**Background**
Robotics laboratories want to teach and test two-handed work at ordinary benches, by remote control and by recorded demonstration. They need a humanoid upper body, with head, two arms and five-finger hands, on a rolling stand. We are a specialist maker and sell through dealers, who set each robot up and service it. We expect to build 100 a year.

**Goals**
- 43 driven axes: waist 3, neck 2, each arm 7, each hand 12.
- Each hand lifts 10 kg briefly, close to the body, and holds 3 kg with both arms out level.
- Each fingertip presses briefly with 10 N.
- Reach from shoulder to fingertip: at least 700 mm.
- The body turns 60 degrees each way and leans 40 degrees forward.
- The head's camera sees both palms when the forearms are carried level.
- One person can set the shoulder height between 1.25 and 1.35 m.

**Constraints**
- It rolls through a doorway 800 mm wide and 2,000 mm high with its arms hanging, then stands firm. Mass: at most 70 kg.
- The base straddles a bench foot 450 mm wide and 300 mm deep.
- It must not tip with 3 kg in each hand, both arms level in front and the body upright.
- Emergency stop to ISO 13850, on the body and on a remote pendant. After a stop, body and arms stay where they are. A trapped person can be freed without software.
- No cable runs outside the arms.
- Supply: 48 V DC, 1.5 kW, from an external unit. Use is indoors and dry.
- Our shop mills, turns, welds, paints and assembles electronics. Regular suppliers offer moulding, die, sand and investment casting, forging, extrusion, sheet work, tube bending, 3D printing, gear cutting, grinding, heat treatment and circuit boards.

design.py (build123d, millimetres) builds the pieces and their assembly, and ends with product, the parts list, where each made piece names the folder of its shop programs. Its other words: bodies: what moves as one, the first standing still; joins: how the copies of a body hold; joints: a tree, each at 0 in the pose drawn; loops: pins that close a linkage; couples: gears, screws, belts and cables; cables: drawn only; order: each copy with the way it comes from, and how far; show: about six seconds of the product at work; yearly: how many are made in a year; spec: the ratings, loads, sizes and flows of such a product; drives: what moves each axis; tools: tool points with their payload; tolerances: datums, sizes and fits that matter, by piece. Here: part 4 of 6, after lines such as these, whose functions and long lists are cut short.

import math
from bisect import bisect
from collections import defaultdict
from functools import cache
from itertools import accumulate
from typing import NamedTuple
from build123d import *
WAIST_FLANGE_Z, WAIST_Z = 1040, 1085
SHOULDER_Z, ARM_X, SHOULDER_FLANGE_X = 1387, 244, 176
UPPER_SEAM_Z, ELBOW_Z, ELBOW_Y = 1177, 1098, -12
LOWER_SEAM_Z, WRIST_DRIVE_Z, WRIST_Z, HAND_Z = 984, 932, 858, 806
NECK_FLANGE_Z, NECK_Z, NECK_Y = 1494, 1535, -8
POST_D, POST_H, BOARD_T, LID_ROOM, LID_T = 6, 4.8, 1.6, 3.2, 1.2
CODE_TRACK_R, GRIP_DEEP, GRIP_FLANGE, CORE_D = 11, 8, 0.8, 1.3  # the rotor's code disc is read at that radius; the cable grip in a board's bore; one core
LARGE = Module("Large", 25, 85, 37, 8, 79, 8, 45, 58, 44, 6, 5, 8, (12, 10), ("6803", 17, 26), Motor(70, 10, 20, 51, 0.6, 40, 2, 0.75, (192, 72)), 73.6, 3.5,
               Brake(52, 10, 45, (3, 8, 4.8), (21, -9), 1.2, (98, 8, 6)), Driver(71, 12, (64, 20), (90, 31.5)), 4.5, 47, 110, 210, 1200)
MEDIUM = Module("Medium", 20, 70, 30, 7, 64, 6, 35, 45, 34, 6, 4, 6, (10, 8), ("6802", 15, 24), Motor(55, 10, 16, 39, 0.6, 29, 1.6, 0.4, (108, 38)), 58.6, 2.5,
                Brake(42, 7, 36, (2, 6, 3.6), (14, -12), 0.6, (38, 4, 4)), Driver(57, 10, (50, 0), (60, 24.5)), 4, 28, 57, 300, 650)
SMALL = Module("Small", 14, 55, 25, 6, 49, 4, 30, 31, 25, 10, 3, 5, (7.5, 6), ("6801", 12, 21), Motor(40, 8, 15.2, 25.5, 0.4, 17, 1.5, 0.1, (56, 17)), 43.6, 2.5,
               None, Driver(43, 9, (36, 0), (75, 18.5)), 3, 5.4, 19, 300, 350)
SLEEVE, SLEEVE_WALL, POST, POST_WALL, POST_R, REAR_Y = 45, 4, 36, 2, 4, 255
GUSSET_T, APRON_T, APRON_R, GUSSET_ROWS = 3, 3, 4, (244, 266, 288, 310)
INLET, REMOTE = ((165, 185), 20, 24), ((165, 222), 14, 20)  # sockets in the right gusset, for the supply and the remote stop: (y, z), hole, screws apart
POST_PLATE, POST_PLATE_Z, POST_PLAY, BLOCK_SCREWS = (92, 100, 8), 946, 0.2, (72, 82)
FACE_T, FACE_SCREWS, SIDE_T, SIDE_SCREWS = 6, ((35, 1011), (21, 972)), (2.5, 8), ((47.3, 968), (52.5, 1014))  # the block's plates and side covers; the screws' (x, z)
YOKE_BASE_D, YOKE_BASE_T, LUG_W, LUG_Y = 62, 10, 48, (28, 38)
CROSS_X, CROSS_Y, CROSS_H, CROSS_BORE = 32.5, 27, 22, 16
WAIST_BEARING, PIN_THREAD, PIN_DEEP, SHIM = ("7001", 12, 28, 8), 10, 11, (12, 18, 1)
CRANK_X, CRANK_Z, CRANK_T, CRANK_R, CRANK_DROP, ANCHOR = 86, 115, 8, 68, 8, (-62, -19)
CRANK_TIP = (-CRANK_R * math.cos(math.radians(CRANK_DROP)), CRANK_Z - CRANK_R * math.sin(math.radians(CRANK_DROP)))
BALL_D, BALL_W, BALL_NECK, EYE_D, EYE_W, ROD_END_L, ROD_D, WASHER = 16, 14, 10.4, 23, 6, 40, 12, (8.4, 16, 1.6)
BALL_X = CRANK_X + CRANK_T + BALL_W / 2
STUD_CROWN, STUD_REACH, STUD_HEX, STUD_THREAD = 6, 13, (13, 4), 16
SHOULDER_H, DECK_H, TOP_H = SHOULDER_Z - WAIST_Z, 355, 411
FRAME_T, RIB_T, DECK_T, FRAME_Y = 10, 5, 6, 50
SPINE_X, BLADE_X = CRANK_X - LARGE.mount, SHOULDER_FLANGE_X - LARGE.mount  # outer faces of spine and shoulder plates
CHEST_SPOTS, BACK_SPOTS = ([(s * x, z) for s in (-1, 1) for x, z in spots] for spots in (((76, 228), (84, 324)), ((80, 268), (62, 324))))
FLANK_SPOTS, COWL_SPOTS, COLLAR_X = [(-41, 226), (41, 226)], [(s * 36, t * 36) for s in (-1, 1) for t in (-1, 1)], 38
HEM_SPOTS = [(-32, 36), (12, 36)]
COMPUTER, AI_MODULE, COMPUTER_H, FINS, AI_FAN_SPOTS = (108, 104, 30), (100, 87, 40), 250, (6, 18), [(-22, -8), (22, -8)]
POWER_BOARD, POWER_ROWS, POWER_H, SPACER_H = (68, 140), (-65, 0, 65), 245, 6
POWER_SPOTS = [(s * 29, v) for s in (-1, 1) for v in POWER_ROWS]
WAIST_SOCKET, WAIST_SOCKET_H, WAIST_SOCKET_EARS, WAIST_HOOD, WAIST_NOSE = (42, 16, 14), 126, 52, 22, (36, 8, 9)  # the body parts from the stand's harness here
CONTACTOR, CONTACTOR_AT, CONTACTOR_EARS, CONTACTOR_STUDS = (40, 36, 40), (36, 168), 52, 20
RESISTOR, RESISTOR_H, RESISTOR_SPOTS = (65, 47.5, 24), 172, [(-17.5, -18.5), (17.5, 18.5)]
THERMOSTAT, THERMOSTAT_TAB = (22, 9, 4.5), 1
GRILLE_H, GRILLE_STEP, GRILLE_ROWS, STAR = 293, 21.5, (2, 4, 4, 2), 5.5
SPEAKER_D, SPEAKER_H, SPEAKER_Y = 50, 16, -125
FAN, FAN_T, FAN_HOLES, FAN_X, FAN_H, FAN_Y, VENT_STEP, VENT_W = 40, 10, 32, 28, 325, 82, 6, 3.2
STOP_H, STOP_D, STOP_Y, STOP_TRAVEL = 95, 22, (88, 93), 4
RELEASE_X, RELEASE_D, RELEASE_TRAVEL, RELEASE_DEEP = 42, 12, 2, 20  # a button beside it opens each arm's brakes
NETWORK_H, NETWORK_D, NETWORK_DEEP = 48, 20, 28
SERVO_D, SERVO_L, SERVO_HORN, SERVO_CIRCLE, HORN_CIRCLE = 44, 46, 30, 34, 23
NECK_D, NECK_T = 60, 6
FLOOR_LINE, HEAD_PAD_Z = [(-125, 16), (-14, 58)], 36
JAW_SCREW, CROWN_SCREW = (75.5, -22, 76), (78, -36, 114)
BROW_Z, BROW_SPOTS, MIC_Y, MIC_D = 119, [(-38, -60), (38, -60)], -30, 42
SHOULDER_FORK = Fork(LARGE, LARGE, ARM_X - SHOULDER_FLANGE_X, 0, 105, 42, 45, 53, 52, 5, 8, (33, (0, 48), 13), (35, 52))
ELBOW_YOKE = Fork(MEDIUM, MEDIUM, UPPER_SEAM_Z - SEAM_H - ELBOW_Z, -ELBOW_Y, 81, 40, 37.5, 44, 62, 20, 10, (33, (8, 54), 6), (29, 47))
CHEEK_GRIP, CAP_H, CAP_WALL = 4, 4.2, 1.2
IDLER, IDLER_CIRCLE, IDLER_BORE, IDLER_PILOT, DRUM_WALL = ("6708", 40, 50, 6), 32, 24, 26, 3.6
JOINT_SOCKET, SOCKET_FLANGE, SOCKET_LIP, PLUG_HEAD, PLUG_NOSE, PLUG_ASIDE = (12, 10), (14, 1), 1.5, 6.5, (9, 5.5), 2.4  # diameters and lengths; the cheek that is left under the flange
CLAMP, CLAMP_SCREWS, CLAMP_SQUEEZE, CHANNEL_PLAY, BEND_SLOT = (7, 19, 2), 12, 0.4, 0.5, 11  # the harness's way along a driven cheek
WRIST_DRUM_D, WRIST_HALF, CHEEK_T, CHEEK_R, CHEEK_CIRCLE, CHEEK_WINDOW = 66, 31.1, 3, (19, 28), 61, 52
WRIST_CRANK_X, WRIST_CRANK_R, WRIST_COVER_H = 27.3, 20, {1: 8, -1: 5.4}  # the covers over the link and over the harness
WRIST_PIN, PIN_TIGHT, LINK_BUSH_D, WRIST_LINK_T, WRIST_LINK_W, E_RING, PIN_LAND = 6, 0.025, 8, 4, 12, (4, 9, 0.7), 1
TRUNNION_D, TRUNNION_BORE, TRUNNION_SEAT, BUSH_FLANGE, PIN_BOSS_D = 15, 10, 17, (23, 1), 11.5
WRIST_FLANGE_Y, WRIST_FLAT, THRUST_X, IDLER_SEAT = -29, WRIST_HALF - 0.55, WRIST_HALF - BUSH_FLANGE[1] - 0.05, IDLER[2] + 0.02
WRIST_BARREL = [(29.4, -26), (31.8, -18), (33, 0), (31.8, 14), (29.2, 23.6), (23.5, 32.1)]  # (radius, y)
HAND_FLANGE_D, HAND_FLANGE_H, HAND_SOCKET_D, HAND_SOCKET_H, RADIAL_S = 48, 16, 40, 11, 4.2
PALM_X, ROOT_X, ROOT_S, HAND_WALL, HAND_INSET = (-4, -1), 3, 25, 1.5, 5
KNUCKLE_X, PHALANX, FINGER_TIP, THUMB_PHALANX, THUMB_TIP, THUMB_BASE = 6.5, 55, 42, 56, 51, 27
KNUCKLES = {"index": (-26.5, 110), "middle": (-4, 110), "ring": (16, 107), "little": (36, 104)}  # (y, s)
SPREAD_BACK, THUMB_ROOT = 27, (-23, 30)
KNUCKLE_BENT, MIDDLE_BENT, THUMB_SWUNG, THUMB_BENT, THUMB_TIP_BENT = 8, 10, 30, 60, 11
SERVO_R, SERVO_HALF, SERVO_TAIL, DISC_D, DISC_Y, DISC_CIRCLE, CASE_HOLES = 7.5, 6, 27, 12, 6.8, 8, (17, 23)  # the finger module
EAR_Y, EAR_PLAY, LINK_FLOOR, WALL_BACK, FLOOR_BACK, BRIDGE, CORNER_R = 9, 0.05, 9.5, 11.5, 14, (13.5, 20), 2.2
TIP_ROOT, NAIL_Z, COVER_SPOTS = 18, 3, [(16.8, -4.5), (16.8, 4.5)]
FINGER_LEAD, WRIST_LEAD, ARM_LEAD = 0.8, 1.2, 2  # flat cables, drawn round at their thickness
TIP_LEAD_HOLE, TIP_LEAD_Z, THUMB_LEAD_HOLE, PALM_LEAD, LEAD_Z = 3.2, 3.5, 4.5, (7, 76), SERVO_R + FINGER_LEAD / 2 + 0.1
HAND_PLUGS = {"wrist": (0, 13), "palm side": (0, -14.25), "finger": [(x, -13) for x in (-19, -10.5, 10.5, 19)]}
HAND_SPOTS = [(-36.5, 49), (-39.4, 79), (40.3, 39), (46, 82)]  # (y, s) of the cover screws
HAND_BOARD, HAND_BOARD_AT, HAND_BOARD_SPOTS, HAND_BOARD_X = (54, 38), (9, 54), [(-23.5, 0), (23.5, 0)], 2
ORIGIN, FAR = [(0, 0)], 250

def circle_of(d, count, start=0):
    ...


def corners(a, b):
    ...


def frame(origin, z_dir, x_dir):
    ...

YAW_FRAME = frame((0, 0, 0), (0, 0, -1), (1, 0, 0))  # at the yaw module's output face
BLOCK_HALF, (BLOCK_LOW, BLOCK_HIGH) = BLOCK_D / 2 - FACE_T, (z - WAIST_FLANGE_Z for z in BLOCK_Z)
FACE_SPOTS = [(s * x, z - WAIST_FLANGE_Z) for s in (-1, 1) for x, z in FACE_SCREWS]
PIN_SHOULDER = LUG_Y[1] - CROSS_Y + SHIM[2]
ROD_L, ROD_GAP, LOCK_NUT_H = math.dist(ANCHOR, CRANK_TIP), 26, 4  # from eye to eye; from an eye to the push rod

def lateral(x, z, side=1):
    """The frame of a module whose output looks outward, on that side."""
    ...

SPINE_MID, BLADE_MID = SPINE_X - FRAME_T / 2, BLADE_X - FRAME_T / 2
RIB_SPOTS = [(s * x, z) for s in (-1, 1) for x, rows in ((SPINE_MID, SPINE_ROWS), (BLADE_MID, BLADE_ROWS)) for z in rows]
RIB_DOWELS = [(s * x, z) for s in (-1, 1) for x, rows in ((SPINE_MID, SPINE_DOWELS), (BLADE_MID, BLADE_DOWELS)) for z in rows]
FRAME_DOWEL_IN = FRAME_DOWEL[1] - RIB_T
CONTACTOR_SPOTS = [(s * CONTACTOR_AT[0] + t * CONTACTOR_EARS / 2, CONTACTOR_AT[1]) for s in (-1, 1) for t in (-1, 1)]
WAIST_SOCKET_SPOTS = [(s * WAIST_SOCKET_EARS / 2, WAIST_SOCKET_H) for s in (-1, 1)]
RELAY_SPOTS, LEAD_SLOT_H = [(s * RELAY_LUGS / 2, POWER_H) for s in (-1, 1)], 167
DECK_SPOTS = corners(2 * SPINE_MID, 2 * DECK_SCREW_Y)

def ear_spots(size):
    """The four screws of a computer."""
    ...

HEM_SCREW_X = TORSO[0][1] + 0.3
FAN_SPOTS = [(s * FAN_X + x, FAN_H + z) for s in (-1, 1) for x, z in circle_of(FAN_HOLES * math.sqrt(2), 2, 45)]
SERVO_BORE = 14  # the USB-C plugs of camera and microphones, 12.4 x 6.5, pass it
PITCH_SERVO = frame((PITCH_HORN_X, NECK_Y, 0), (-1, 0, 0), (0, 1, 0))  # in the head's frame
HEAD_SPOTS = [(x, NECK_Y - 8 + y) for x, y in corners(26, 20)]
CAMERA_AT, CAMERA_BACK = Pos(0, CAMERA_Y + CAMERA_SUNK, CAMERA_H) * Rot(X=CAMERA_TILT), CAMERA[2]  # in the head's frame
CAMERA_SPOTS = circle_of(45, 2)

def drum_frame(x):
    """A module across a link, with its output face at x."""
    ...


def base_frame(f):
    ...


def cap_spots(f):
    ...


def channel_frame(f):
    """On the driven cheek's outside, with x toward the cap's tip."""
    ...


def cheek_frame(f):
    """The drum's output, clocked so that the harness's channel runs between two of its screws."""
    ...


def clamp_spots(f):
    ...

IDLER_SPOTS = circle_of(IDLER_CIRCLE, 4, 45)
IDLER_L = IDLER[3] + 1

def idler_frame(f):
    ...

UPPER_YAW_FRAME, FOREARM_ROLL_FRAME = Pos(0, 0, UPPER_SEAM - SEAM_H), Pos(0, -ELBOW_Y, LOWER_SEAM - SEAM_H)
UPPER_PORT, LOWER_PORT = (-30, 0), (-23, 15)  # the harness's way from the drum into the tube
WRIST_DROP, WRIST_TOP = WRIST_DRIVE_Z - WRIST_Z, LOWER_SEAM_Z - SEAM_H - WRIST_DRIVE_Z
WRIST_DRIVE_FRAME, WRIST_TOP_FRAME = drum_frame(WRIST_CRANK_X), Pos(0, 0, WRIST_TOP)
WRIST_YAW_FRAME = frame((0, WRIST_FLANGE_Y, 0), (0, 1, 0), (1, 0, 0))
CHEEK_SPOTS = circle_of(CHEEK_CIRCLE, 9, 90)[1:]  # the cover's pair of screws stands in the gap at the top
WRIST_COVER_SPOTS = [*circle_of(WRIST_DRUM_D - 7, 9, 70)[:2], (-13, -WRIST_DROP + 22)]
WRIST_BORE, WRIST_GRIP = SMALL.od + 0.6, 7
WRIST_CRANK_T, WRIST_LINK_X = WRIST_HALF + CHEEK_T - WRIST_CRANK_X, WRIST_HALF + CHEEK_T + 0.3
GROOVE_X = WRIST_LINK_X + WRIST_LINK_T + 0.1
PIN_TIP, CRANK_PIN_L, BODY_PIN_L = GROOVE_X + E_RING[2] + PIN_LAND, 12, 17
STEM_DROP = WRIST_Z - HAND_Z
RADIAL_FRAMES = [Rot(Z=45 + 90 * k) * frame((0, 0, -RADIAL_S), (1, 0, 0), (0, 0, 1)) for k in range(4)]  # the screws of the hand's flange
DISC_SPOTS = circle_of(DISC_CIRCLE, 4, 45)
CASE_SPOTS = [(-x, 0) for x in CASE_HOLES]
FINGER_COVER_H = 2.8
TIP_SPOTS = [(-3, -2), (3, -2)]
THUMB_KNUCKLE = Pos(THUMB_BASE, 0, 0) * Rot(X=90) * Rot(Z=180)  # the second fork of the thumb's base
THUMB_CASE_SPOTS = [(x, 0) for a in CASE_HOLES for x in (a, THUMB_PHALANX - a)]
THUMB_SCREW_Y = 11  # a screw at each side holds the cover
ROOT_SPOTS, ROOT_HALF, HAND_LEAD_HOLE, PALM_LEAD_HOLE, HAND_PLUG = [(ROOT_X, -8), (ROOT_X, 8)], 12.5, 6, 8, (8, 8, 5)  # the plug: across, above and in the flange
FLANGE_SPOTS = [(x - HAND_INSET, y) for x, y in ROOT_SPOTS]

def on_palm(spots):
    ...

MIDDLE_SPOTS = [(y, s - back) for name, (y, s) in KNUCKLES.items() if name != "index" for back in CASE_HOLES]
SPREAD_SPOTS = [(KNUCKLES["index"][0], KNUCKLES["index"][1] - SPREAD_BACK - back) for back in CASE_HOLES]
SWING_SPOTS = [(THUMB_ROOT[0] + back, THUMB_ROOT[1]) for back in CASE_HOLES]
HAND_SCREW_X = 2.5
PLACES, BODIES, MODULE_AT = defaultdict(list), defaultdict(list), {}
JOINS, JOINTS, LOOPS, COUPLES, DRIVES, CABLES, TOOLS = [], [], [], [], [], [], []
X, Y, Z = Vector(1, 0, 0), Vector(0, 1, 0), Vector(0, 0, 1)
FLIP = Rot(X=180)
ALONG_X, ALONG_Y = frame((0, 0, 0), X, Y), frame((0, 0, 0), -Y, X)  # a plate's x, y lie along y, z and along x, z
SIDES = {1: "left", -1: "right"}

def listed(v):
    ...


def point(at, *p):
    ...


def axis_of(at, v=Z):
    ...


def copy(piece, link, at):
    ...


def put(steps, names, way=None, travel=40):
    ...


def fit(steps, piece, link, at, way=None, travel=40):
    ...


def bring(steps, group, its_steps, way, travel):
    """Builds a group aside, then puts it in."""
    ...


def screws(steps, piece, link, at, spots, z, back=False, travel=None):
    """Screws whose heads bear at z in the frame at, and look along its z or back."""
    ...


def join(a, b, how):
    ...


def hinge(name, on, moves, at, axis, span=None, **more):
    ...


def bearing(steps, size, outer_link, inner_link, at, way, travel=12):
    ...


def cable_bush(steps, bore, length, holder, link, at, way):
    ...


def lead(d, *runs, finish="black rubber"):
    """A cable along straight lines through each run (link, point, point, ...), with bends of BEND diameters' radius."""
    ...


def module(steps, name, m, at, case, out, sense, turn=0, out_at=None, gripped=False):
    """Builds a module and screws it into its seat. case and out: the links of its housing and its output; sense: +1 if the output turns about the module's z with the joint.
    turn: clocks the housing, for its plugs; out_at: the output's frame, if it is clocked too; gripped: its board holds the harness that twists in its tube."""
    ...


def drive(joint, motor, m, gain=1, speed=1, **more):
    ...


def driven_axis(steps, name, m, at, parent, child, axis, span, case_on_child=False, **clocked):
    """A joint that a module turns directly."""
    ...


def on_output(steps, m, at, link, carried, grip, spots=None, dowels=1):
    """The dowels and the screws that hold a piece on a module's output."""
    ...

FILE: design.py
# ---------------------------------------------------------------- waist and torso
WAIST, YAW = Pos(0, 0, WAIST_Z), Pos(0, 0, WAIST_FLANGE_Z) * YAW_FRAME
CRANK_TURN, ROD_LEAN = CRANK_DROP - 180, math.atan2(ANCHOR[0] - CRANK_TIP[0], CRANK_TIP[1] - ANCHOR[1])
# The rods' lever arms with the body upright: on a crank, about the pitch axis and about the roll axis
CRANK_ARM, PITCH_ARM, ROLL_ARM = CRANK_R * math.cos(ROD_LEAN - math.radians(CRANK_DROP)), -ANCHOR[0] * math.cos(ROD_LEAN) - ANCHOR[1] * math.sin(ROD_LEAN), BALL_X * math.cos(ROD_LEAN)


def shoulder_frame(side):
    return WAIST * lateral(SHOULDER_FLANGE_X, SHOULDER_H, side)


def waist_bearings(steps, link, way, outer):
    """One in each lug of a fork, back to back; gives the frames of their pins, and their inner rings."""
    frames = [WAIST * frame(way * (s * (outer + SHIM[2] - PIN_SHOULDER)), way * s, Z) for s in (-1, 1)]
    return [(at, bearing(steps, WAIST_BEARING[0], link, "waist cross", at * Pos(0, 0, PIN_SHOULDER - SHIM[2] - WAIST_BEARING[3]), axis_of(at))[1]) for at in frames]


def waist_pins(steps, bearings):
    """The shim under each head is picked at assembly, in steps of 0.1, to set the pair without play."""
    for at, inner in bearings:
        fit(steps, "Waist shim", "waist cross", at * Pos(0, 0, PIN_SHOULDER - SHIM[2]), axis_of(at), 5)
        join(fit(steps, "Waist pin", "waist cross", at, axis_of(at), 26), inner, "glue")


def build_waist(steps):
    block, own = Pos(0, 0, WAIST_FLANGE_Z), []
    fit(steps, "Waist block", "stand", block, Z)
    screws(steps, "Sunk screw M6x20", "stand", Location(), corners(*BLOCK_SCREWS), POST_PLATE_Z, back=True)
    for at in (block, block * Rot(Z=180)):
        fit(steps, "Waist face plate", "stand", face := at * Pos(0, -BLOCK_HALF, 0) * ALONG_Y, axis_of(face), 10)
        screws(steps, "Sunk screw M4x12", "stand", face, FACE_SPOTS, FACE_T)
        fit(steps, "Waist side cover", "stand", at, axis_of(at, X), 15)
        for x, z in SIDE_SCREWS:
            screws(steps, "Button screw M3x8", "stand", at * ALONG_X, [(0, z - WAIST_FLANGE_Z)], x)
    # The ranges are the joints' own. On this stand the controller keeps the body off the rear post, which it would meet near 74 degrees of yaw and just short of its full lean back
    driven_axis(steps, "waist yaw", LARGE, YAW, "stand", "waist yoke", Z, (-90, 90))
    yoke = fit(own, "Waist yoke", "waist yoke", WAIST)
    bearings = waist_bearings(own, "waist yoke", Y, LUG_Y[1])
    join(fit(own, "Anchor bar", "waist yoke", WAIST * Pos(0, *ANCHOR) * ALONG_X, X, 120), yoke, "press")
    bring(steps, "yoke", own, Z, 20)
    on_output(steps, LARGE, YAW, "waist yoke", yoke, CHEEK_GRIP)
    cable_bush(steps, CROSS_BORE, CROSS_H, fit(steps, "Waist cross", "waist cross", WAIST, Z), "waist cross", WAIST * Pos(0, 0, -CROSS_H / 2), Z)
    waist_pins(steps, bearings)
    # The stand's harness goes down through the cross and the post with its bare ends first, and is wired to the sockets before they are screwed on.
    for piece, (spot, _, apart) in (("Supply inlet", INLET), ("Remote stop socket", REMOTE)):
        fit(steps, piece, "stand", panel := frame((-SLEEVE / 2 - GUSSET_T, *spot), -X, Y), -X)
        screws(steps, "Button screw M3x6", "stand", panel, corners(apart, apart), 3)
    hinge("waist roll", "waist yoke", "waist cross", WAIST.position, Y, (-20, 20))
    hinge("waist pitch", "waist cross", "torso", WAIST.position, X, (-15, 45))

def build_torso(steps):
    link, own, motors = "torso", [], {}
    front, back = WAIST * Pos(0, -FRAME_Y, 0) * ALONG_Y, WAIST * frame((0, FRAME_Y, 0), Y, -X)
    ribs = {1: fit(own, "Front rib", link, front)}
    board, spine = WAIST * Pos(SPINE_X, 0, POWER_H) * ALONG_X, []
    plates = {(1, SPINE_MID): fit(spine, "Spine plate", link, WAIST)}
    put(spine, [copy("Board spacer", link, board * Pos(*spot)) for spot in POWER_SPOTS], X, 10)
    fit(spine, "Power board", link, board * Pos(0, 0, SPACER_H), X, 10)
    screws(spine, "Cap screw M3x14", link, board, POWER_SPOTS, SPACER_H + BOARD_T)
    bring(own, "left spine", spine, Y, 20)
    wall, spine = WAIST * Rot(Z=180) * Pos(SPINE_X, 0, 0) * ALONG_X, []
    plates[-1, SPINE_MID] = fit(spine, "Spine plate", link, WAIST * Rot(Z=180))
    fit(spine, "Safety relay", link, wall * Pos(0, POWER_H), -X, 10)
    screws(spine, "Cap screw M4x8", link, wall, RELAY_SPOTS, 3)
    bring(own, "right spine", spine, Y, 20)
    for s in SIDES:
        plates[s, BLADE_MID] = fit(own, "Shoulder plate", link, shoulder_frame(s), Y, 20)
    ribs[-1] = fit(own, "Back rib", link, back, Y, 15)
    for s, rib in ((1, front), (-1, back)):
        for u, v in RIB_DOWELS[::2]:
            join(fit(own, "Dowel 6x12", link, rib * Pos(u, v, -FRAME_DOWEL_IN), axis_of(rib), 14), plates[s if u > 0 else -s, abs(u)], "press")
        for u, v in RIB_DOWELS[1::2]:
            join(fit(own, "Frame diamond pin", link, rib * Pos(u, v, RIB_T) * FLIP * Rot(Z=90), axis_of(rib), 14), ribs[s], "press")
        screws(own, "Cap screw M5x14", link, rib, RIB_SPOTS, RIB_T)
    fit(own, "Waist socket", link, socket := front * Pos(0, WAIST_SOCKET_H, RIB_T), -Y, 10)
    screws(own, "Cap screw M4x8", link, front, WAIST_SOCKET_SPOTS, RIB_T + 3)
    put(own, [copy("Contactor", link, front * Pos(s * CONTACTOR_AT[0], CONTACTOR_AT[1], RIB_T)) for s in SIDES], -Y, 10)
    screws(own, "Cap screw M4x8", link, front, CONTACTOR_SPOTS, RIB_T + 3)
    fit(own, "Brake resistor", link, resistor := back * Pos(0, RESISTOR_H, RIB_T), Y, 10)
    fit(own, "Resistor thermostat", link, resistor * Pos(*RESISTOR_SPOTS[1], 3), Y, 10)
    screws(own, "Cap screw M4x8", link, resistor, RESISTOR_SPOTS[:1], 3)
    screws(own, "Cap screw M4x10", link, resistor, RESISTOR_SPOTS[1:], 3 + THERMOSTAT_TAB)
    case = front * Pos(0, COMPUTER_H, RIB_T)
    fans = {f"{side} AI fan": case * Pos(*spot, AI_MODULE[2]) for side, spot in zip(("right", "left"), AI_FAN_SPOTS)}
    put(own, [copy("AI module", link, case), *(copy("AI module fan rotor", name, at) for name, at in fans.items())], -Y)
    for name, at in fans.items():
        hinge(name, link, name, at.position, Y)
    screws(own, "Cap screw M4x12", link, front, ear_spots(AI_MODULE), RIB_T + 8)
    for s, side in SIDES.items():
        fit(own, f"{side.title()} cowl", link, WAIST, X * s, 90)
        screws(own, "Cap screw M3x8", link, shoulder_frame(s), COWL_SPOTS[::3], LARGE.mount - 3, back=True)
    chest = []
    join(fit(chest, "Chest panel", link, WAIST), fit(chest, "Speaker", link, WAIST * frame((0, SPEAKER_Y, GRILLE_H), Y, X), Y), "glue")
    bring(own, "chest", chest, -Y, 110)
    screws(own, "Tapping screw 2.9x13", link, front, CHEST_SPOTS, 0, back=True, travel=125)
    fit(own, "Computer", link, back * Pos(0, COMPUTER_H, RIB_T), Y)
    screws(own, "Cap screw M4x12", link, back, ear_spots(COMPUTER), RIB_T + 8)
    for s, side in SIDES.items():
        name, at = f"{side} crank", WAIST * lateral(CRANK_X, CRANK_Z, s)
        tipped = at * Rot(Z=-CRANK_TURN if s > 0 else 180 + CRANK_TURN)
        hinge(name, link, name, at.position, X)
        motors[s] = module(own, name, LARGE, at, link, name, -s, 180, tipped)
        on_output(own, LARGE, tipped, name, fit(own, "Waist crank", name, tipped, X * s, 10), CHEEK_GRIP)
        driven_axis(own, f"{side} shoulder pitch", LARGE, shoulder_frame(s), link, f"{side} shoulder", X, (-170, 60), turn=180, gripped=True)
    bring(steps, "torso", own, Z, 60)
    waist_pins(steps, waist_bearings(steps, link, X, SPINE_X))
    for s, side in SIDES.items():
        name, low = f"{side} rod", WAIST * Pos(s * BALL_X, *ANCHOR) * Rot(X=math.degrees(ROD_LEAN))
        high, strut = low * Pos(0, 0, ROD_L), []
        fit(strut, "Push rod", name, low * Pos(0, 0, ROD_GAP))
        for at, eye, ball, carrier, way in ((low * Rot(Z=90 - 90 * s), "Stud rod end", "Rod end stud", "waist yoke", axis_of(low, -Z)), (high * FLIP, "Rod end", "Rod end ball", f"{side} crank", axis_of(low))):
            fit(strut, "Lock nut M8", name, at * Pos(0, 0, ROD_GAP - LOCK_NUT_H), way, 10)
            put(strut, [copy(eye, name, at), copy(ball, carrier, at)], way, 25)
        fit(steps, "Hardened washer", f"{side} crank", high * frame(X * (-s * BALL_W / 2), X * -s, Y), X * s, 5)
        bring(steps, name, strut, X * s, STUD_THREAD + 2)  # a spanner turns the stud, in its eye, into the anchor bar
        screws(steps, "Button screw M8x25", f"{side} crank", high * frame((0, 0, 0), X * s, Y), ORIGIN, BALL_W / 2)
        JOINTS.append({"name": name, "type": "ball", "on": f"{side} crank", "moves": name, "at": listed(high.position), "axis": listed(axis_of(low)), "range": [-60, 60]})
        LOOPS.append({"between": ["waist yoke", name], "type": "ball", "at": listed(low.position), "axis": [1, 0, 0]})
    steps.append({"put": [copy("Waist plug", link, socket)], "path": [[0, 0, -60], [0, -25, 0], [0, 0, -60], [0, -60, 0]]})  # a hand reaches it from below, through the open hem
    drive("waist pitch", motors[1], LARGE, 2 * PITCH_ARM / CRANK_ARM, CRANK_ARM / PITCH_ARM, **{"with": "waist roll"})
    drive("waist roll", motors[-1], LARGE, 2 * ROLL_ARM / CRANK_ARM, CRANK_ARM / ROLL_ARM, **{"with": "waist pitch"})


NECK_YAW, HEAD_AT = Pos(0, 0, NECK_FLANGE_Z) * YAW_FRAME, Pos(0, 0, NECK_Z)


def neck_servo(steps, name, at, parent, child, axis, span, way):
    unit = put(steps, [copy("Neck servo case", parent, at), copy("Neck servo horn", child, at)], way, 30)
    hinge(name, parent, child, at.position, axis, span)
    DRIVES.append({"joint": name, "by": unit, "rated": 2, "peak": 6, "speed": 230, "brake": False})


def close_torso(steps):
    link, deck, own = "torso", WAIST * Pos(0, 0, DECK_H), []
    fit(own, "Neck deck", link, deck)
    neck_servo(own, "neck yaw", NECK_YAW, link, "neck", Z, (-80, 80), Z)
    screws(own, "Cap screw M3x12", link, deck, circle_of(SERVO_CIRCLE, 4, 45), 0, back=True)
    bring(steps, "deck", own, Z, 30)
    screws(steps, "Cap screw M4x14", link, deck, DECK_SPOTS, DECK_T)
    for s, side in SIDES.items():
        fit(steps, f"{side.title()} flank", link, WAIST, X * s, 110)
        screws(steps, "Cap screw M4x12", link, WAIST * frame((0, 0, 0), X * s, Y * s), FLANK_SPOTS, SPINE_X + 4)
    steps.append({"put": [copy("Hem band", link, WAIST)], "path": [[0, 0, -90], [0, -220, 0]]})
    for s in SIDES:
        screws(steps, "Tapping screw 2.9x9.5", link, WAIST * ALONG_X, HEM_SPOTS, s * HEM_SCREW_X, back=s < 0)
    own, inward = [], WAIST * ALONG_Y
    fit(own, "Back panel", link, WAIST)
    for s, side in SIDES.items():
        at = inward * Pos(s * FAN_X, FAN_H, 3 - FAN_Y)
        put(own, [copy("Fan frame", link, at), copy("Fan rotor", f"{side} fan", at)], -Y, 20)
        hinge(f"{side} fan", link, f"{side} fan", at.position, Y)
    screws(own, "Tapping screw 2.9x16", link, inward, FAN_SPOTS, 3 - FAN_Y + FAN_T)
    at = WAIST * frame((0, STOP_Y[1], STOP_H), Y, X)
    switch = put(own, [copy("Stop button", link, at), copy("Stop button head", "stop button", at)], Y, 40)
    JOINTS.append({"name": "stop button", "type": "slide", "on": link, "moves": "stop button", "at": listed(at.position), "axis": [0, -1, 0], "range": [0, STOP_TRAVEL], "holds_by": switch})
    fit(own, "Stop button nut", link, WAIST * frame((0, STOP_Y[0], STOP_H), -Y, X), -Y, 35)
    for s, side in SIDES.items():
        name, at = f"{side} brake release", WAIST * frame((s * RELEASE_X, STOP_Y[1], STOP_H), Y, X)
        switch = put(own, [copy("Release button", link, at), copy("Release plunger", name, at)], Y, 25)
        JOINTS.append({"name": name, "type": "slide", "on": link, "moves": name, "at": listed(at.position), "axis": [0, -1, 0], "range": [0, RELEASE_TRAVEL], "holds_by": switch})
        fit(own, "Release button nut", link, WAIST * frame((s * RELEASE_X, STOP_Y[0], STOP_H), -Y, X), -Y, 20)
    fit(own, "Network socket", link, WAIST * frame((0, STOP_Y[1], NETWORK_H), Y, -X), Y, 35)
    fit(own, "Network socket nut", link, WAIST * frame((0, STOP_Y[0], NETWORK_H), -Y, X), -Y, 30)
    bring(steps, "back", own, Y, 60)
    screws(steps, "Cap screw M4x8", link, inward, BACK_SPOTS, -FRAME_Y - RIB_T - 4, back=True)
    fit(steps, "Collar", link, WAIST, Z, 70)
    screws(steps, "Cap screw M4x8", link, deck, [(-COLLAR_X, 0), (COLLAR_X, 0)], DECK_T + 4)


def build_head(steps):
    flange, pitch = Pos(0, 0, NECK_FLANGE_Z), HEAD_AT * PITCH_SERVO
    cable_bush(steps, SERVO_BORE + 2, NECK_T, fit(steps, "Neck bracket", "neck", flange, Z), "neck", flange, Z)
    screws(steps, "Cap screw M3x12", "neck", flange, circle_of(HORN_CIRCLE, 4), NECK_T)
    neck_servo(steps, "neck pitch", pitch, "neck", "head", -X, (-25, 45), X)  # 25 degrees down, where the chin nears the collar, and 45 up
    screws(steps, "Cap screw M3x10", "neck", pitch, circle_of(SERVO_CIRCLE, 4, 45), SERVO_L + 7)
    own, cap, link = [], [], "head"
    fit(own, "Head liner", link, HEAD_AT)
    fit(own, "Head bracket", link, HEAD_AT, -Z, 20)
    screws(own, "Tapping screw 2.9x13", link, HEAD_AT, HEAD_SPOTS, HEAD_PAD_Z - 5, back=True)
    fit(own, "Jaw frame", link, HEAD_AT, -Z, 190)
    fit(cap, "Crown", link, HEAD_AT)
    fit(cap, "Camera", link, camera := HEAD_AT * CAMERA_AT, axis_of(camera, -Y), 35)
    screws(cap, "Cap screw M3x8", link, camera * ALONG_Y, CAMERA_SPOTS, -CAMERA_BACK - 3, back=True)
    brow = HEAD_AT * Pos(0, 0, BROW_Z)
    plate = fit(cap, "Brow plate", link, brow, -Z, 30)
    screws(cap, "Tapping screw 2.9x9.5", link, brow, BROW_SPOTS, 0, back=True)
    join(fit(cap, "Microphone array", link, brow * Pos(0, MIC_Y, 0), -Z, 10), plate, "glue")
    for s in SIDES:
        screws(own, "Tapping screw 2.9x9.5", link, HEAD_AT * ALONG_X, [JAW_SCREW[1:]], s * JAW_SCREW[0], back=s < 0)
    bring(steps, "head", own, Z, 60)
    screws(steps, "Cap screw M3x10", link, pitch, circle_of(HORN_CIRCLE, 4), -5, back=True)
    bring(steps, "crown", cap, Z, 90)  # last, once the two USB leads that came up through the neck are plugged into it
    for s in SIDES:
        screws(steps, "Tapping screw 2.9x9.5", link, HEAD_AT * ALONG_X, [CROWN_SCREW[1:]], s * CROWN_SCREW[0], back=s < 0)


# ---------------------------------------------------------------- hands
def finger_module(steps, name, case_at, link_at, parent, child, span, way=None, bends=None):
    """span: the joint's range from the pose as drawn. It bends about the link's y; with an axis of its own, the case is on the child."""
    case, out = (child, parent) if bends else (parent, child)
    unit = put(steps, [copy("Finger module case", case, case_at), copy("Finger module output", out, link_at)], way, 30)
    hinge(name, parent, child, link_at.position, bends or axis_of(link_at, Y), span)
    DRIVES.append({"joint": name, "by": unit, "rated": 0.6, "peak": 1.5, "speed": 360, "brake": False})


def sideways(at):
    return at * frame((0, 0, 0), Y, X)


def ear_screws(steps, link, at):
    screws(steps, "Sunk screw M2x5", link, sideways(at), DISC_SPOTS, EAR_Y)
    screws(steps, "Sunk screw M2x5", link, sideways(at), ORIGIN, -EAR_Y, back=True)


def build_tip(steps, link, at, kind):
    own = []
    fork = fit(own, "Tip fork", link, at)
    cable_bush(own, TIP_LEAD_HOLE, TIP_ROOT - BRIDGE[0] - 1, fork, link, at * Pos(BRIDGE[0] + 1, 0, TIP_LEAD_Z) * ALONG_X, axis_of(at, X))
    pad = fit(own, f"{kind} tactile tip", link, at, axis_of(at, X), 10)
    screws(own, "Sunk screw M2x8", link, at * ALONG_X, TIP_SPOTS, BRIDGE[0] + 1, back=True)
    join(fit(own, f"{kind} nail cover", link, at, axis_of(at), 20), pad, "glue")
    bring(steps, link, own, axis_of(at, X), 25)
    ear_screws(steps, link, at)


def build_finger(name, palm, root):
    """From the knuckle's module outward; gives its steps."""
    own, first = [], root * Rot(Y=KNUCKLE_BENT)
    middle = first * Pos(PHALANX, 0, 0)
    tip = middle * Rot(Y=MIDDLE_BENT)
    fit(own, "Finger link", name, first)
    finger_module(own, name + " tip", middle, tip, name, name + " tip", (-MIDDLE_BENT, 110 - MIDDLE_BENT), axis_of(first))
    screws(own, "Sunk screw M2x5", name, middle, CASE_SPOTS, -LINK_FLOOR, back=True)
    build_tip(own, name + " tip", tip, "Finger")
    finger_module(own, name, root, first, palm, name, (-KNUCKLE_BENT, 110 - KNUCKLE_BENT), axis_of(root, -X))
    ear_screws(own, name, first)
    fit(own, "Finger cover", name, first, axis_of(first), 10)
    screws(own, "Sunk screw M2x6", name, first, COVER_SPOTS, SERVO_R + FINGER_COVER_H)
    slack = [point(root, x, y, LEAD_Z) for x, y in ((-26, -4), (-21, 4), (-14, 0))]
    lead(FINGER_LEAD, (palm, *slack, *along_back(root, (-5, 0), (-5, 7))), (name, *along_back(first, (4, 7), (5, 0), (PHALANX - 21, 0))))
    wire_tip(name, middle, tip)
    return own


def build_thumb(side, palm, root):
    name, own = f"{side} thumb", []
    base = root * Rot(Y=THUMB_SWUNG)
    fork = base * THUMB_KNUCKLE
    about = Rot(Z=180) if axis_of(fork).Z > 0 else Rot(Y=180)  # the thumb's back looks up on both hands
    first = fork * about * Rot(Y=THUMB_BENT)
    last = first * Pos(THUMB_PHALANX, 0, 0)
    tip = last * Rot(Y=THUMB_TIP_BENT)
    fit(own, "Thumb link", name, first)
    finger_module(own, name, first * about, fork, name + " base", name, (-THUMB_BENT - 10, 90 - THUMB_BENT), axis_of(first), bends=axis_of(first, Y))
    finger_module(own, name + " tip", last, tip, name, name + " tip", (-THUMB_TIP_BENT, 100 - THUMB_TIP_BENT), axis_of(first))
    screws(own, "Sunk screw M2x5", name, first, THUMB_CASE_SPOTS, -LINK_FLOOR, back=True)
    build_tip(own, name + " tip", tip, "Thumb")
    block = fit(own, "Thumb base", name + " base", base, axis_of(fork, X), 25)
    cable_bush(own, THUMB_LEAD_HOLE, round(THUMB_BASE - 2 * WALL_BACK), block, name + " base", base * Pos(WALL_BACK, 0, 0) * ALONG_X, axis_of(base, -X))
    ear_screws(own, name + " base", fork)
    finger_module(own, name + " swing", root, base, palm, name + " base", (-THUMB_SWUNG, 105 - THUMB_SWUNG), axis_of(base, -X))
    ear_screws(own, name + " base", base)
    wire_thumb(name, palm, root, base, first, last, tip)
    fit(own, "Thumb cover", name, first, axis_of(first), 25)
    for way in (1, -1):
        screws(own, "Sunk screw M2x8", name, sideways(first), [(CASE_HOLES[1], 0)], way * THUMB_SCREW_Y, back=way < 0)
    return own


def build_hand(steps, s):
    side, at, own = SIDES[s], Pos(s * (ARM_X - HAND_INSET), 0, HAND_Z), []
    palm, out, flange = f"{side} hand", X * s, Pos(s * ARM_X, 0, HAND_Z) * Rot(Z=90 - 90 * s)

    def palm_screws(piece, spots, x, back=False):
        screws(own, piece, palm, at * ALONG_X, on_palm(spots), s * x, back=back == (s > 0))

    plate = fit(own, f"{side.title()} palm frame", palm, at)
    socket = fit(own, "Hand flange", palm, flange, Z, 10)
    screws(own, "Sunk screw M4x12", palm, flange, FLANGE_SPOTS, -HAND_SOCKET_H)
    cable_bush(own, HAND_LEAD_HOLE, ROOT_S - HAND_FLANGE_H, plate, palm, at * Pos(s * (ROOT_X + 1), 0, -ROOT_S), Z)
    join(fit(own, "Hand plug", palm, at * Pos(s * (ROOT_X + 1), 0, -HAND_SOCKET_H), Z, 15), socket, "glue")
    cable_bush(own, PALM_LEAD_HOLE, PALM_X[1] - PALM_X[0], plate, palm, at * frame((s * PALM_X[0], *on_palm([PALM_LEAD])[0]), out, Y), out)
    for digit, (y, reach) in KNUCKLES.items():
        name, root = f"{side} {digit}", at * frame((s * KNUCKLE_X, y, -reach), out, -Z)
        if digit != "index":
            bring(own, name + " finger", build_finger(name, palm, root), out, 25)
    palm_screws("Sunk screw M2x6", MIDDLE_SPOTS, PALM_X[0], back=True)
    y, reach = KNUCKLES["index"]
    name, root, index = f"{side} index", at * frame((s * KNUCKLE_X, y, -reach), out, -Z), []
    spread = root * Pos(-SPREAD_BACK, 0, -SERVO_R - EAR_Y) * Rot(X=90)
    finger_module(index, name + " spread", spread, spread, palm, name + " base", (-15, 15))
    fit(index, "Spread bracket", name + " base", root, out, 10)
    screws(index, "Sunk screw M2x5", name + " base", sideways(spread), DISC_SPOTS, EAR_Y)
    bring(index, name + " finger", build_finger(name, name + " base", root), out, 25)
    screws(index, "Sunk screw M2x5", name + " base", sideways(root), CASE_SPOTS, SERVO_HALF + 2.2)
    bring(own, name + " unit", index, -Z, 70)
    palm_screws("Sunk screw M2x6", SPREAD_SPOTS, PALM_X[1])
    fit(own, f"{side.title()} palm", palm, at, -out, 30)
    thumb = at * frame((s * (PALM_X[0] - SERVO_R), THUMB_ROOT[0], -THUMB_ROOT[1]), out, -Y)
    bring(own, f"{side} thumb unit", build_thumb(side, palm, thumb), -Y, 50)
    palm_screws("Sunk screw M2x6", SWING_SPOTS, PALM_X[1])
    board = at * Pos(s * HAND_BOARD_X, HAND_BOARD_AT[0], -HAND_BOARD_AT[1]) * frame((0, 0, 0), out, Y * s)
    fit(own, "Hand board", palm, board, out, 10)
    screws(own, "Cap screw M2x6", palm, board, HAND_BOARD_SPOTS, BOARD_T)
    fit(own, f"{side.title()} hand back", palm, at, out, 30)
    palm_screws("Tapping screw 2.2x13", HAND_SPOTS, HAND_SCREW_X)
    bring(steps, palm, own, -Z, 20)
    for radial in RADIAL_FRAMES:
        screws(steps, "Sunk screw M3x8", palm, flange * radial, ORIGIN, HAND_FLANGE_D / 2)
    wire_hand(s, at, board)
    TOOLS.append({"on": f"{side.title()} palm-1", "at": listed(point(at, -22 * s, 4, -70)), "payload_kg": 10})


# ---------------------------------------------------------------- arms
def socket_frame(f, at):
    return at * channel_frame(f) * Pos(f.harness[1], 0, f.inner + SOCKET_LIP - f.outer)


def fork_on_output(steps, f, piece, link, at, way, travel):
    """A fork goes onto its base's output with the joint's socket in its cheek."""
    own, socket = [], socket_frame(f, at)
    fork = fit(own, piece, link, at)
    join(fit(own, "Joint socket", link, socket, axis_of(socket), 20), fork, "glue")
    bring(steps, link, own, way, travel)
    on_output(steps, f.base, at * base_frame(f), link, fork, f.grip)
    return fork


def drum_in_fork(steps, f, at, drum_at, parent, child, yoke, name):
    """Screws a drum's output to the driven cheek, plugs and clamps its harness, and fits the idler and the caps."""
    on_output(steps, f.drum, at * cheek_frame(f), parent, yoke, CHEEK_GRIP, dowels=2)
    face = at * channel_frame(f)
    hooded, lift = f is SHOULDER_FORK, axis_of(face)  # at the shoulder, the plug and the caps' tips go in under the cowl's rim
    aside = [listed(axis_of(at, -Z) * way) for way in (PLUG_ASIDE, 12)] * hooded
    steps.append({"put": [copy("Joint plug", parent, socket_frame(f, at))], "path": [listed(lift * 5.1), *aside[:1], listed(lift * 12)]})
    fit(steps, "Harness clamp", parent, face * Pos(f.harness[0], 0), axis_of(face), 3)
    screws(steps, "Sunk screw M2x8", parent, face, clamp_spots(f), CLAMP[2])
    idle, out, own = drum_at * idler_frame(f), axis_of(at, -X), []
    hub = fit(own, "Idler hub", child, idle)
    join(bearing(own, IDLER[0], parent, child, idle * Pos(0, 0, 1), out)[1], hub, "press")
    bring(steps, f"{child} idler", own, out, 15)
    screws(steps, "Sunk screw M3x10", child, idle, IDLER_SPOTS, IDLER_L)
    for side, kind in ((1, "drive"), (-1, "idler")):
        steps.append({"put": [copy(f"{name} {kind} cap", parent, at * Pos(side * f.outer, 0, 0))], "path": [listed(out * -1.6 * side), *aside[1:], listed(out * -20 * side)]})
        screws(steps, "Sunk screw M2x8", parent, at * ALONG_X, cap_spots(f), side * (f.outer + CAP_H), back=side < 0)

def build_arm(steps, s):
    side, x = SIDES[s], s * ARM_X
    shoulder, upper, yoke, forearm, housing, wrist, palm = (f"{side} {link}" for link in ("shoulder", "upper arm", "elbow yoke", "forearm", "wrist housing", "wrist", "hand"))
    fork_at, upper_at, elbow_at = frame((x, 0, SHOULDER_Z), -X * s, -Y), frame((x, 0, SHOULDER_Z), Z, -Y), Pos(x, ELBOW_Y, ELBOW_Z)
    fork = fork_on_output(steps, SHOULDER_FORK, "Shoulder fork", shoulder, fork_at, X * s, 40)

    own = []
    drum = fit(own, "Upper arm", upper, upper_at)
    driven_axis(own, f"{side} shoulder roll", LARGE, upper_at * drum_frame(SHOULDER_FORK.inner), shoulder, upper, Y * -s, (-10, 160), True, out_at=fork_at * cheek_frame(SHOULDER_FORK), gripped=True)
    twist = upper_at * UPPER_YAW_FRAME
    driven_axis(own, f"{side} upper arm yaw", MEDIUM, twist, upper, yoke, Z, (-150, 150), turn=120, out_at=elbow_at * base_frame(ELBOW_YOKE), gripped=True)
    join(fit(own, "Upper seam ring", upper, twist, -Z, 10), drum, "glue")
    link = fork_on_output(own, ELBOW_YOKE, "Elbow yoke", yoke, elbow_at, -Z, 10)

    arm, own = own, []
    drum, twist, drive_at, wrist_at = fit(own, "Forearm", forearm, elbow_at), elbow_at * FOREARM_ROLL_FRAME, Pos(x, 0, WRIST_DRIVE_Z), Pos(x, 0, WRIST_Z)
    driven_axis(own, f"{side} elbow", MEDIUM, elbow_at * drum_frame(ELBOW_YOKE.inner), yoke, forearm, -X, (0, 130), True, out_at=elbow_at * cheek_frame(ELBOW_YOKE), gripped=True)
    driven_axis(own, f"{side} forearm roll", SMALL, twist, forearm, housing, Z, (-150, 150), turn=90)
    join(fit(own, "Lower seam ring", forearm, twist, -Z, 10), drum, "glue")
    on_output(own, SMALL, twist, housing, fit(own, "Wrist housing", housing, drive_at, -Z, 10), WRIST_GRIP)
    crank, rod_link, across_at = f"{side} wrist crank", f"{side} wrist link", drive_at * WRIST_DRIVE_FRAME
    hinge(crank, housing, crank, drive_at.position, X)
    drive(f"{side} wrist pitch", module(own, crank, SMALL, across_at, housing, crank, -1, 180), SMALL)
    pinned, pin_at = [], Pos(0, WRIST_CRANK_R, 0) * ALONG_X
    lever = fit(pinned, "Wrist crank", crank, across_at)
    join(fit(pinned, "Wrist crank pin", crank, drive_at * pin_at * Pos(0, 0, PIN_TIP), X, 12), lever, "press")
    bring(own, crank, pinned, X, 10)
    on_output(own, SMALL, across_at, crank, lever, 3, spots=SMALL.out_spots[1::2])

    ball, yaw = [], wrist_at * WRIST_YAW_FRAME
    barrel = fit(ball, "Wrist body", wrist, wrist_at)
    join(fit(ball, "Wrist body pin", wrist, wrist_at * pin_at * Pos(0, 0, PIN_TIP), X, 16), barrel, "press")
    cable_bush(ball, TRUNNION_BORE, 6, barrel, wrist, wrist_at * Pos(-WRIST_HALF - CHEEK_T, 0, 0) * ALONG_X, -X)
    driven_axis(ball, f"{side} wrist yaw", SMALL, yaw, wrist, palm, Y, (-45, 45), turn=90)
    join(fit(ball, "Wrist bezel", wrist, wrist_at * Pos(0, WRIST_BARREL[0][1], 0) * ALONG_Y, -Y, 10), barrel, "glue")
    on_output(ball, SMALL, yaw, palm, fit(ball, "Wrist stem", palm, wrist_at, -Y, 60), 3, spots=SMALL.out_spots)
    hinge(f"{side} wrist pitch", housing, wrist, wrist_at.position, X, (-60, 60))
    for way in (-1, 1):
        plate = drive_at * Pos(way * (WRIST_HALF + CHEEK_T), 0, 0) * ALONG_X
        kind, bushed = "link" if way > 0 else "harness", []
        cheek = fit(bushed, f"Wrist {kind} cheek", housing, plate)
        join(fit(bushed, "Trunnion bush", housing, wrist_at * frame(X * (way * WRIST_HALF), X * way, Y), X * -way, 8), cheek, "press")
        bring(own, f"{side} {kind} cheek", bushed, X * way, 15)
        screws(own, "Sunk screw M2x8", housing, plate, CHEEK_SPOTS, 0, back=way < 0)
        if way < 0:
            bring(own, wrist, ball, X, 80)
    bushed = []
    bar = fit(bushed, "Wrist link", rod_link, frame((x + WRIST_LINK_X, WRIST_CRANK_R, WRIST_Z + WRIST_DROP / 2), X, Z))
    for at in (drive_at, wrist_at):
        join(fit(bushed, "Link bush", rod_link, at * pin_at * Pos(0, 0, WRIST_LINK_X), X, 6), bar, "press")
    bring(own, rod_link, bushed, X, 10)
    put(own, [copy("Retaining ring", carrier, at * pin_at * Pos(0, 0, GROOVE_X)) for at, carrier in ((drive_at, crank), (wrist_at, wrist))], -Y, 10)
    hinge(rod_link, crank, rod_link, point(drive_at, WRIST_LINK_X + WRIST_LINK_T / 2, WRIST_CRANK_R, 0), X)
    LOOPS.append({"between": [wrist, rod_link], "at": listed(point(wrist_at, WRIST_LINK_X + WRIST_LINK_T / 2, WRIST_CRANK_R, 0)), "axis": [1, 0, 0]})
    for way, kind in ((1, "link"), (-1, "harness")):
        fit(own, f"Wrist {kind} cover", housing, drive_at * Pos(way * (WRIST_HALF + CHEEK_T), 0, 0) * ALONG_X, X * way, 10)
        screws(own, f"Sunk screw M2x{10 if way > 0 else 8}", housing, drive_at * ALONG_X, WRIST_COVER_SPOTS, way * (WRIST_HALF + CHEEK_T + WRIST_COVER_H[way]), back=way < 0)
    bring(arm, forearm, own, -Z, 90)
    drum_in_fork(arm, ELBOW_YOKE, elbow_at, elbow_at, yoke, forearm, link, "Elbow")
    build_hand(arm, s)
    bring(steps, f"{side} arm", arm, X * s, 95)
    drum_in_fork(steps, SHOULDER_FORK, fork_at, upper_at, shoulder, upper, fork, "Shoulder")
    wire_arm(side, fork_at, upper_at, elbow_at, drive_at, wrist_at)


# ---------------------------------------------------------------- harness
# A lead is a bundle of loose PTFE cores. Their crimped ends pass the tubes and ports bare, and are latched into the keyed plug afterwards.
# Both plugs of a module are mated on the bench, before it slides into its casting, for which the loops in the arms' tubes give the length. A drum's tail lies folded back
# in its tube while the drum slides between the cheeks; it is drawn out through the driven cheek, gets its plug there, and is clamped with the joint in the middle of its range.
def on_board(name, r, up=0):
    """A point on the line through a driver board's two plugs, r toward the outer one."""
    m, at = MODULE_AT[name]
    return point(at * Rot(Z=m.board.plug[0]), r, 0, m.board_z + BOARD_T + 1.5 + up)


def outer_plug(name, beyond=0, up=0):
    return on_board(name, MODULE_AT[name][0].board.plug[1] + beyond, up)


def inner_plug(name):
    """From the plug's mouth to the module's axis."""
    return on_board(name, -MODULE_AT[name][0].board.bore / 2 - 3), on_board(name, 1.2)


def in_tube(name, z):
    m, at = MODULE_AT[name]
    return point(at * Rot(Z=m.board.plug[0]), 1.2, 0, z)


def in_grip(name):
    """Where the bundle leaves a board's cable grip."""
    m, at = MODULE_AT[name]
    return point(at, 0, 0, m.board_z + BOARD_T - GRIP_DEEP)


def over_fork(f, at, source, target, links):
    """Through the base's tube to the socket in the driven cheek; from its plug, under the clamp and through the drum's tube. Each joint twists the length of a tube."""
    for name, link in ((source, links[0]), (target, links[2])):  # the cores fan out from the grip to the plug
        lead(CORE_D, (link, inner_plug(name)[0], on_board(name, 0), in_grip(name)))
    tail, face, low = point(socket_frame(f, at), 0, 0, -JOINT_SOCKET[1]), at * channel_frame(f), (CLAMP_SQUEEZE - f.drum.harness) / 2
    corner = point(at * base_frame(f), 0, 0, (at.inverse() * Pos(tail)).position.Z - f.top)
    lead(f.base.harness, (links[0], in_grip(source)), (links[1], corner, tail))
    lead(f.drum.harness, (links[1], point(face, f.harness[1] - JOINT_SOCKET[0] / 2, 0, low), point(face, -1.5, 0, low)), (links[2], in_grip(target)))


def wire_arm(side, fork_at, upper_at, elbow_at, drive_at, wrist_at):
    pitch, roll, yaw, elbow, twist, crank, wave = (f"{side} {n}" for n in ("shoulder pitch", "shoulder roll", "upper arm yaw", "elbow", "forearm roll", "wrist crank", "wrist yaw"))
    shoulder, upper, yoke, forearm, housing, wrist, palm = (f"{side} {link}" for link in ("shoulder", "upper arm", "elbow yoke", "forearm", "wrist housing", "wrist", "hand"))
    over_fork(SHOULDER_FORK, fork_at, pitch, roll, ("torso", shoulder, upper))
    loop = [point(upper_at, *p) for p in ((UPPER_PORT[0] - 2, 0, -43), (UPPER_PORT[0] - 2, 0, -62), (22, 0, -62), (22, 0, -90))]
    lead(ARM_LEAD, (upper, outer_plug(roll), outer_plug(roll, 4), *loop, outer_plug(yaw, 9, 56), outer_plug(yaw, 9), outer_plug(yaw)))
    over_fork(ELBOW_YOKE, elbow_at, yaw, elbow, (upper, yoke, forearm))
    loop = [point(elbow_at, *p) for p in ((LOWER_PORT[0] - 2, LOWER_PORT[1], -47), (0, 25, -49), (17, 12, -50), (0, -2, -51), (-24, 3, -53), (-27, 7, -62))]
    lead(ARM_LEAD, (forearm, outer_plug(elbow), outer_plug(elbow, 9), *loop, outer_plug(twist, 9), outer_plug(twist)))
    lead(WRIST_LEAD, (forearm, *inner_plug(twist)), (housing, in_tube(twist, -2), point(drive_at, -9, 0, 25), point(drive_at, -16, -3, 24.5), outer_plug(crank, 6.1), outer_plug(crank)))
    under, turn = -WRIST_HALF - CHEEK_T - 2.4, inner_plug(crank)[1]
    lead(WRIST_LEAD, (housing, *inner_plug(crank), Vector(point(drive_at, under, 0, 0).X, turn.Y, turn.Z), point(wrist_at, under, 3, 0)),
         (wrist, point(wrist_at, -23.6, 3, 0), outer_plug(wave, 4.7, -10), outer_plug(wave, 4.7), outer_plug(wave)))
    s, groove = math.copysign(1, wrist_at.position.X), WRIST_FLANGE_Y - 1.4
    hand_at = wrist_at * Pos(s * (ROOT_X + 1 - HAND_INSET), 0, -STEM_DROP)
    lead(WRIST_LEAD, (wrist, *inner_plug(wave)), (palm, in_tube(wave, 8), point(wrist_at, 0, groove, 1), point(wrist_at, 0, groove, -30), point(wrist_at, 0, -20, -38), point(hand_at, 0, -1, 9), point(hand_at, 0, 0, HAND_PLUG[1] - HAND_SOCKET_H)))
    lead(WRIST_LEAD, (palm, point(hand_at, 0, 0, -HAND_FLANGE_H), point(hand_at, 0, 0, -ROOT_S - 2), point(hand_at, s, HAND_BOARD_AT[0], -33), point(hand_at, s, HAND_BOARD_AT[0], HAND_PLUGS["wrist"][1] - HAND_BOARD_AT[1] + 2)))


def along_back(at, *spots):
    """Points (x, height over a module's back) in a finger's middle plane."""
    return [point(at, x, 0, LEAD_Z + up) for x, up in spots]


def wire_tip(name, middle, tip, thumb=False):
    """A loop over the joint gives the lead the length that the closed finger needs."""
    rise = [(-12, 0), (-2.5, 0), (-2.5, 8)] if thumb else [(-12, 0), (-7, 0), (-7, 12)]
    fall = [(4, 8), (5.5, -1.7), (12, -4.2)] if thumb else [(3, 12), (8, TIP_LEAD_Z - LEAD_Z)]
    lead(FINGER_LEAD, (name, *along_back(middle, *rise)), (name + " tip", *along_back(tip, *fall), point(tip, TIP_ROOT + 3, 0, TIP_LEAD_Z)))


def wire_thumb(name, palm, root, base, first, last, tip):
    lead(FINGER_LEAD, (palm, point(root, -10, 0, -LEAD_Z), point(root, -3, 0, -LEAD_Z - 1)), (name + " base", point(base, 6, 0, -9), point(base, 9.5, 0, 0), point(base, 18.5, 0, 0), point(base, 19, axis_of(base, Y).Z * 19, 0)),
         (name, *along_back(first, (-3, 10), (0.5, 0), (16, 0))))
    lead(FINGER_LEAD, (name, point(first, 22, 3, LEAD_Z), point(first, THUMB_PHALANX - 22, 3, LEAD_Z)))
    wire_tip(name, last, tip, thumb=True)


def wire_hand(s, at, board):
    palm, up = f"{SIDES[s]} hand", BOARD_T + 1.4
    for (u, v), (digit, (y, reach)) in zip(HAND_PLUGS["finger"], KNUCKLES.items()):
        tail, link = reach - SERVO_TAIL, f"{SIDES[s]} index base" if digit == "index" else palm
        if digit == "little":  # it lies too close behind the board, so its lead goes to its back
            ends = point(at, s * 14.6, y - 6, 2 - tail), point(at, s * 14.5, y - 3, -tail - 6)
        else:
            ends = point(at, s * KNUCKLE_X, y, 3.5 - tail), point(at, s * KNUCKLE_X, y, -tail)
        lead(FINGER_LEAD, (palm, point(board, s * u, v - 2, up), point(board, s * u, v - 5, up)), (link, *ends))
    (u, v), low = HAND_PLUGS["palm side"], PALM_X[0] - SERVO_R
    lead(FINGER_LEAD, (palm, point(board, u, v - 2, up), *(point(at, s * x, PALM_LEAD[0], -PALM_LEAD[1]) for x in (5, low + 2)), point(at, s * (low + 2), 0, -70), point(at, s * (low + 2), KNUCKLES["index"][0] + SERVO_R, -70)))
    lead(FINGER_LEAD, (palm, point(at, s * (low + 2), KNUCKLES["index"][0] + SERVO_R, -61), point(at, s * low, -2, -61), point(at, s * low, -2, -THUMB_ROOT[1] - SERVO_HALF)))
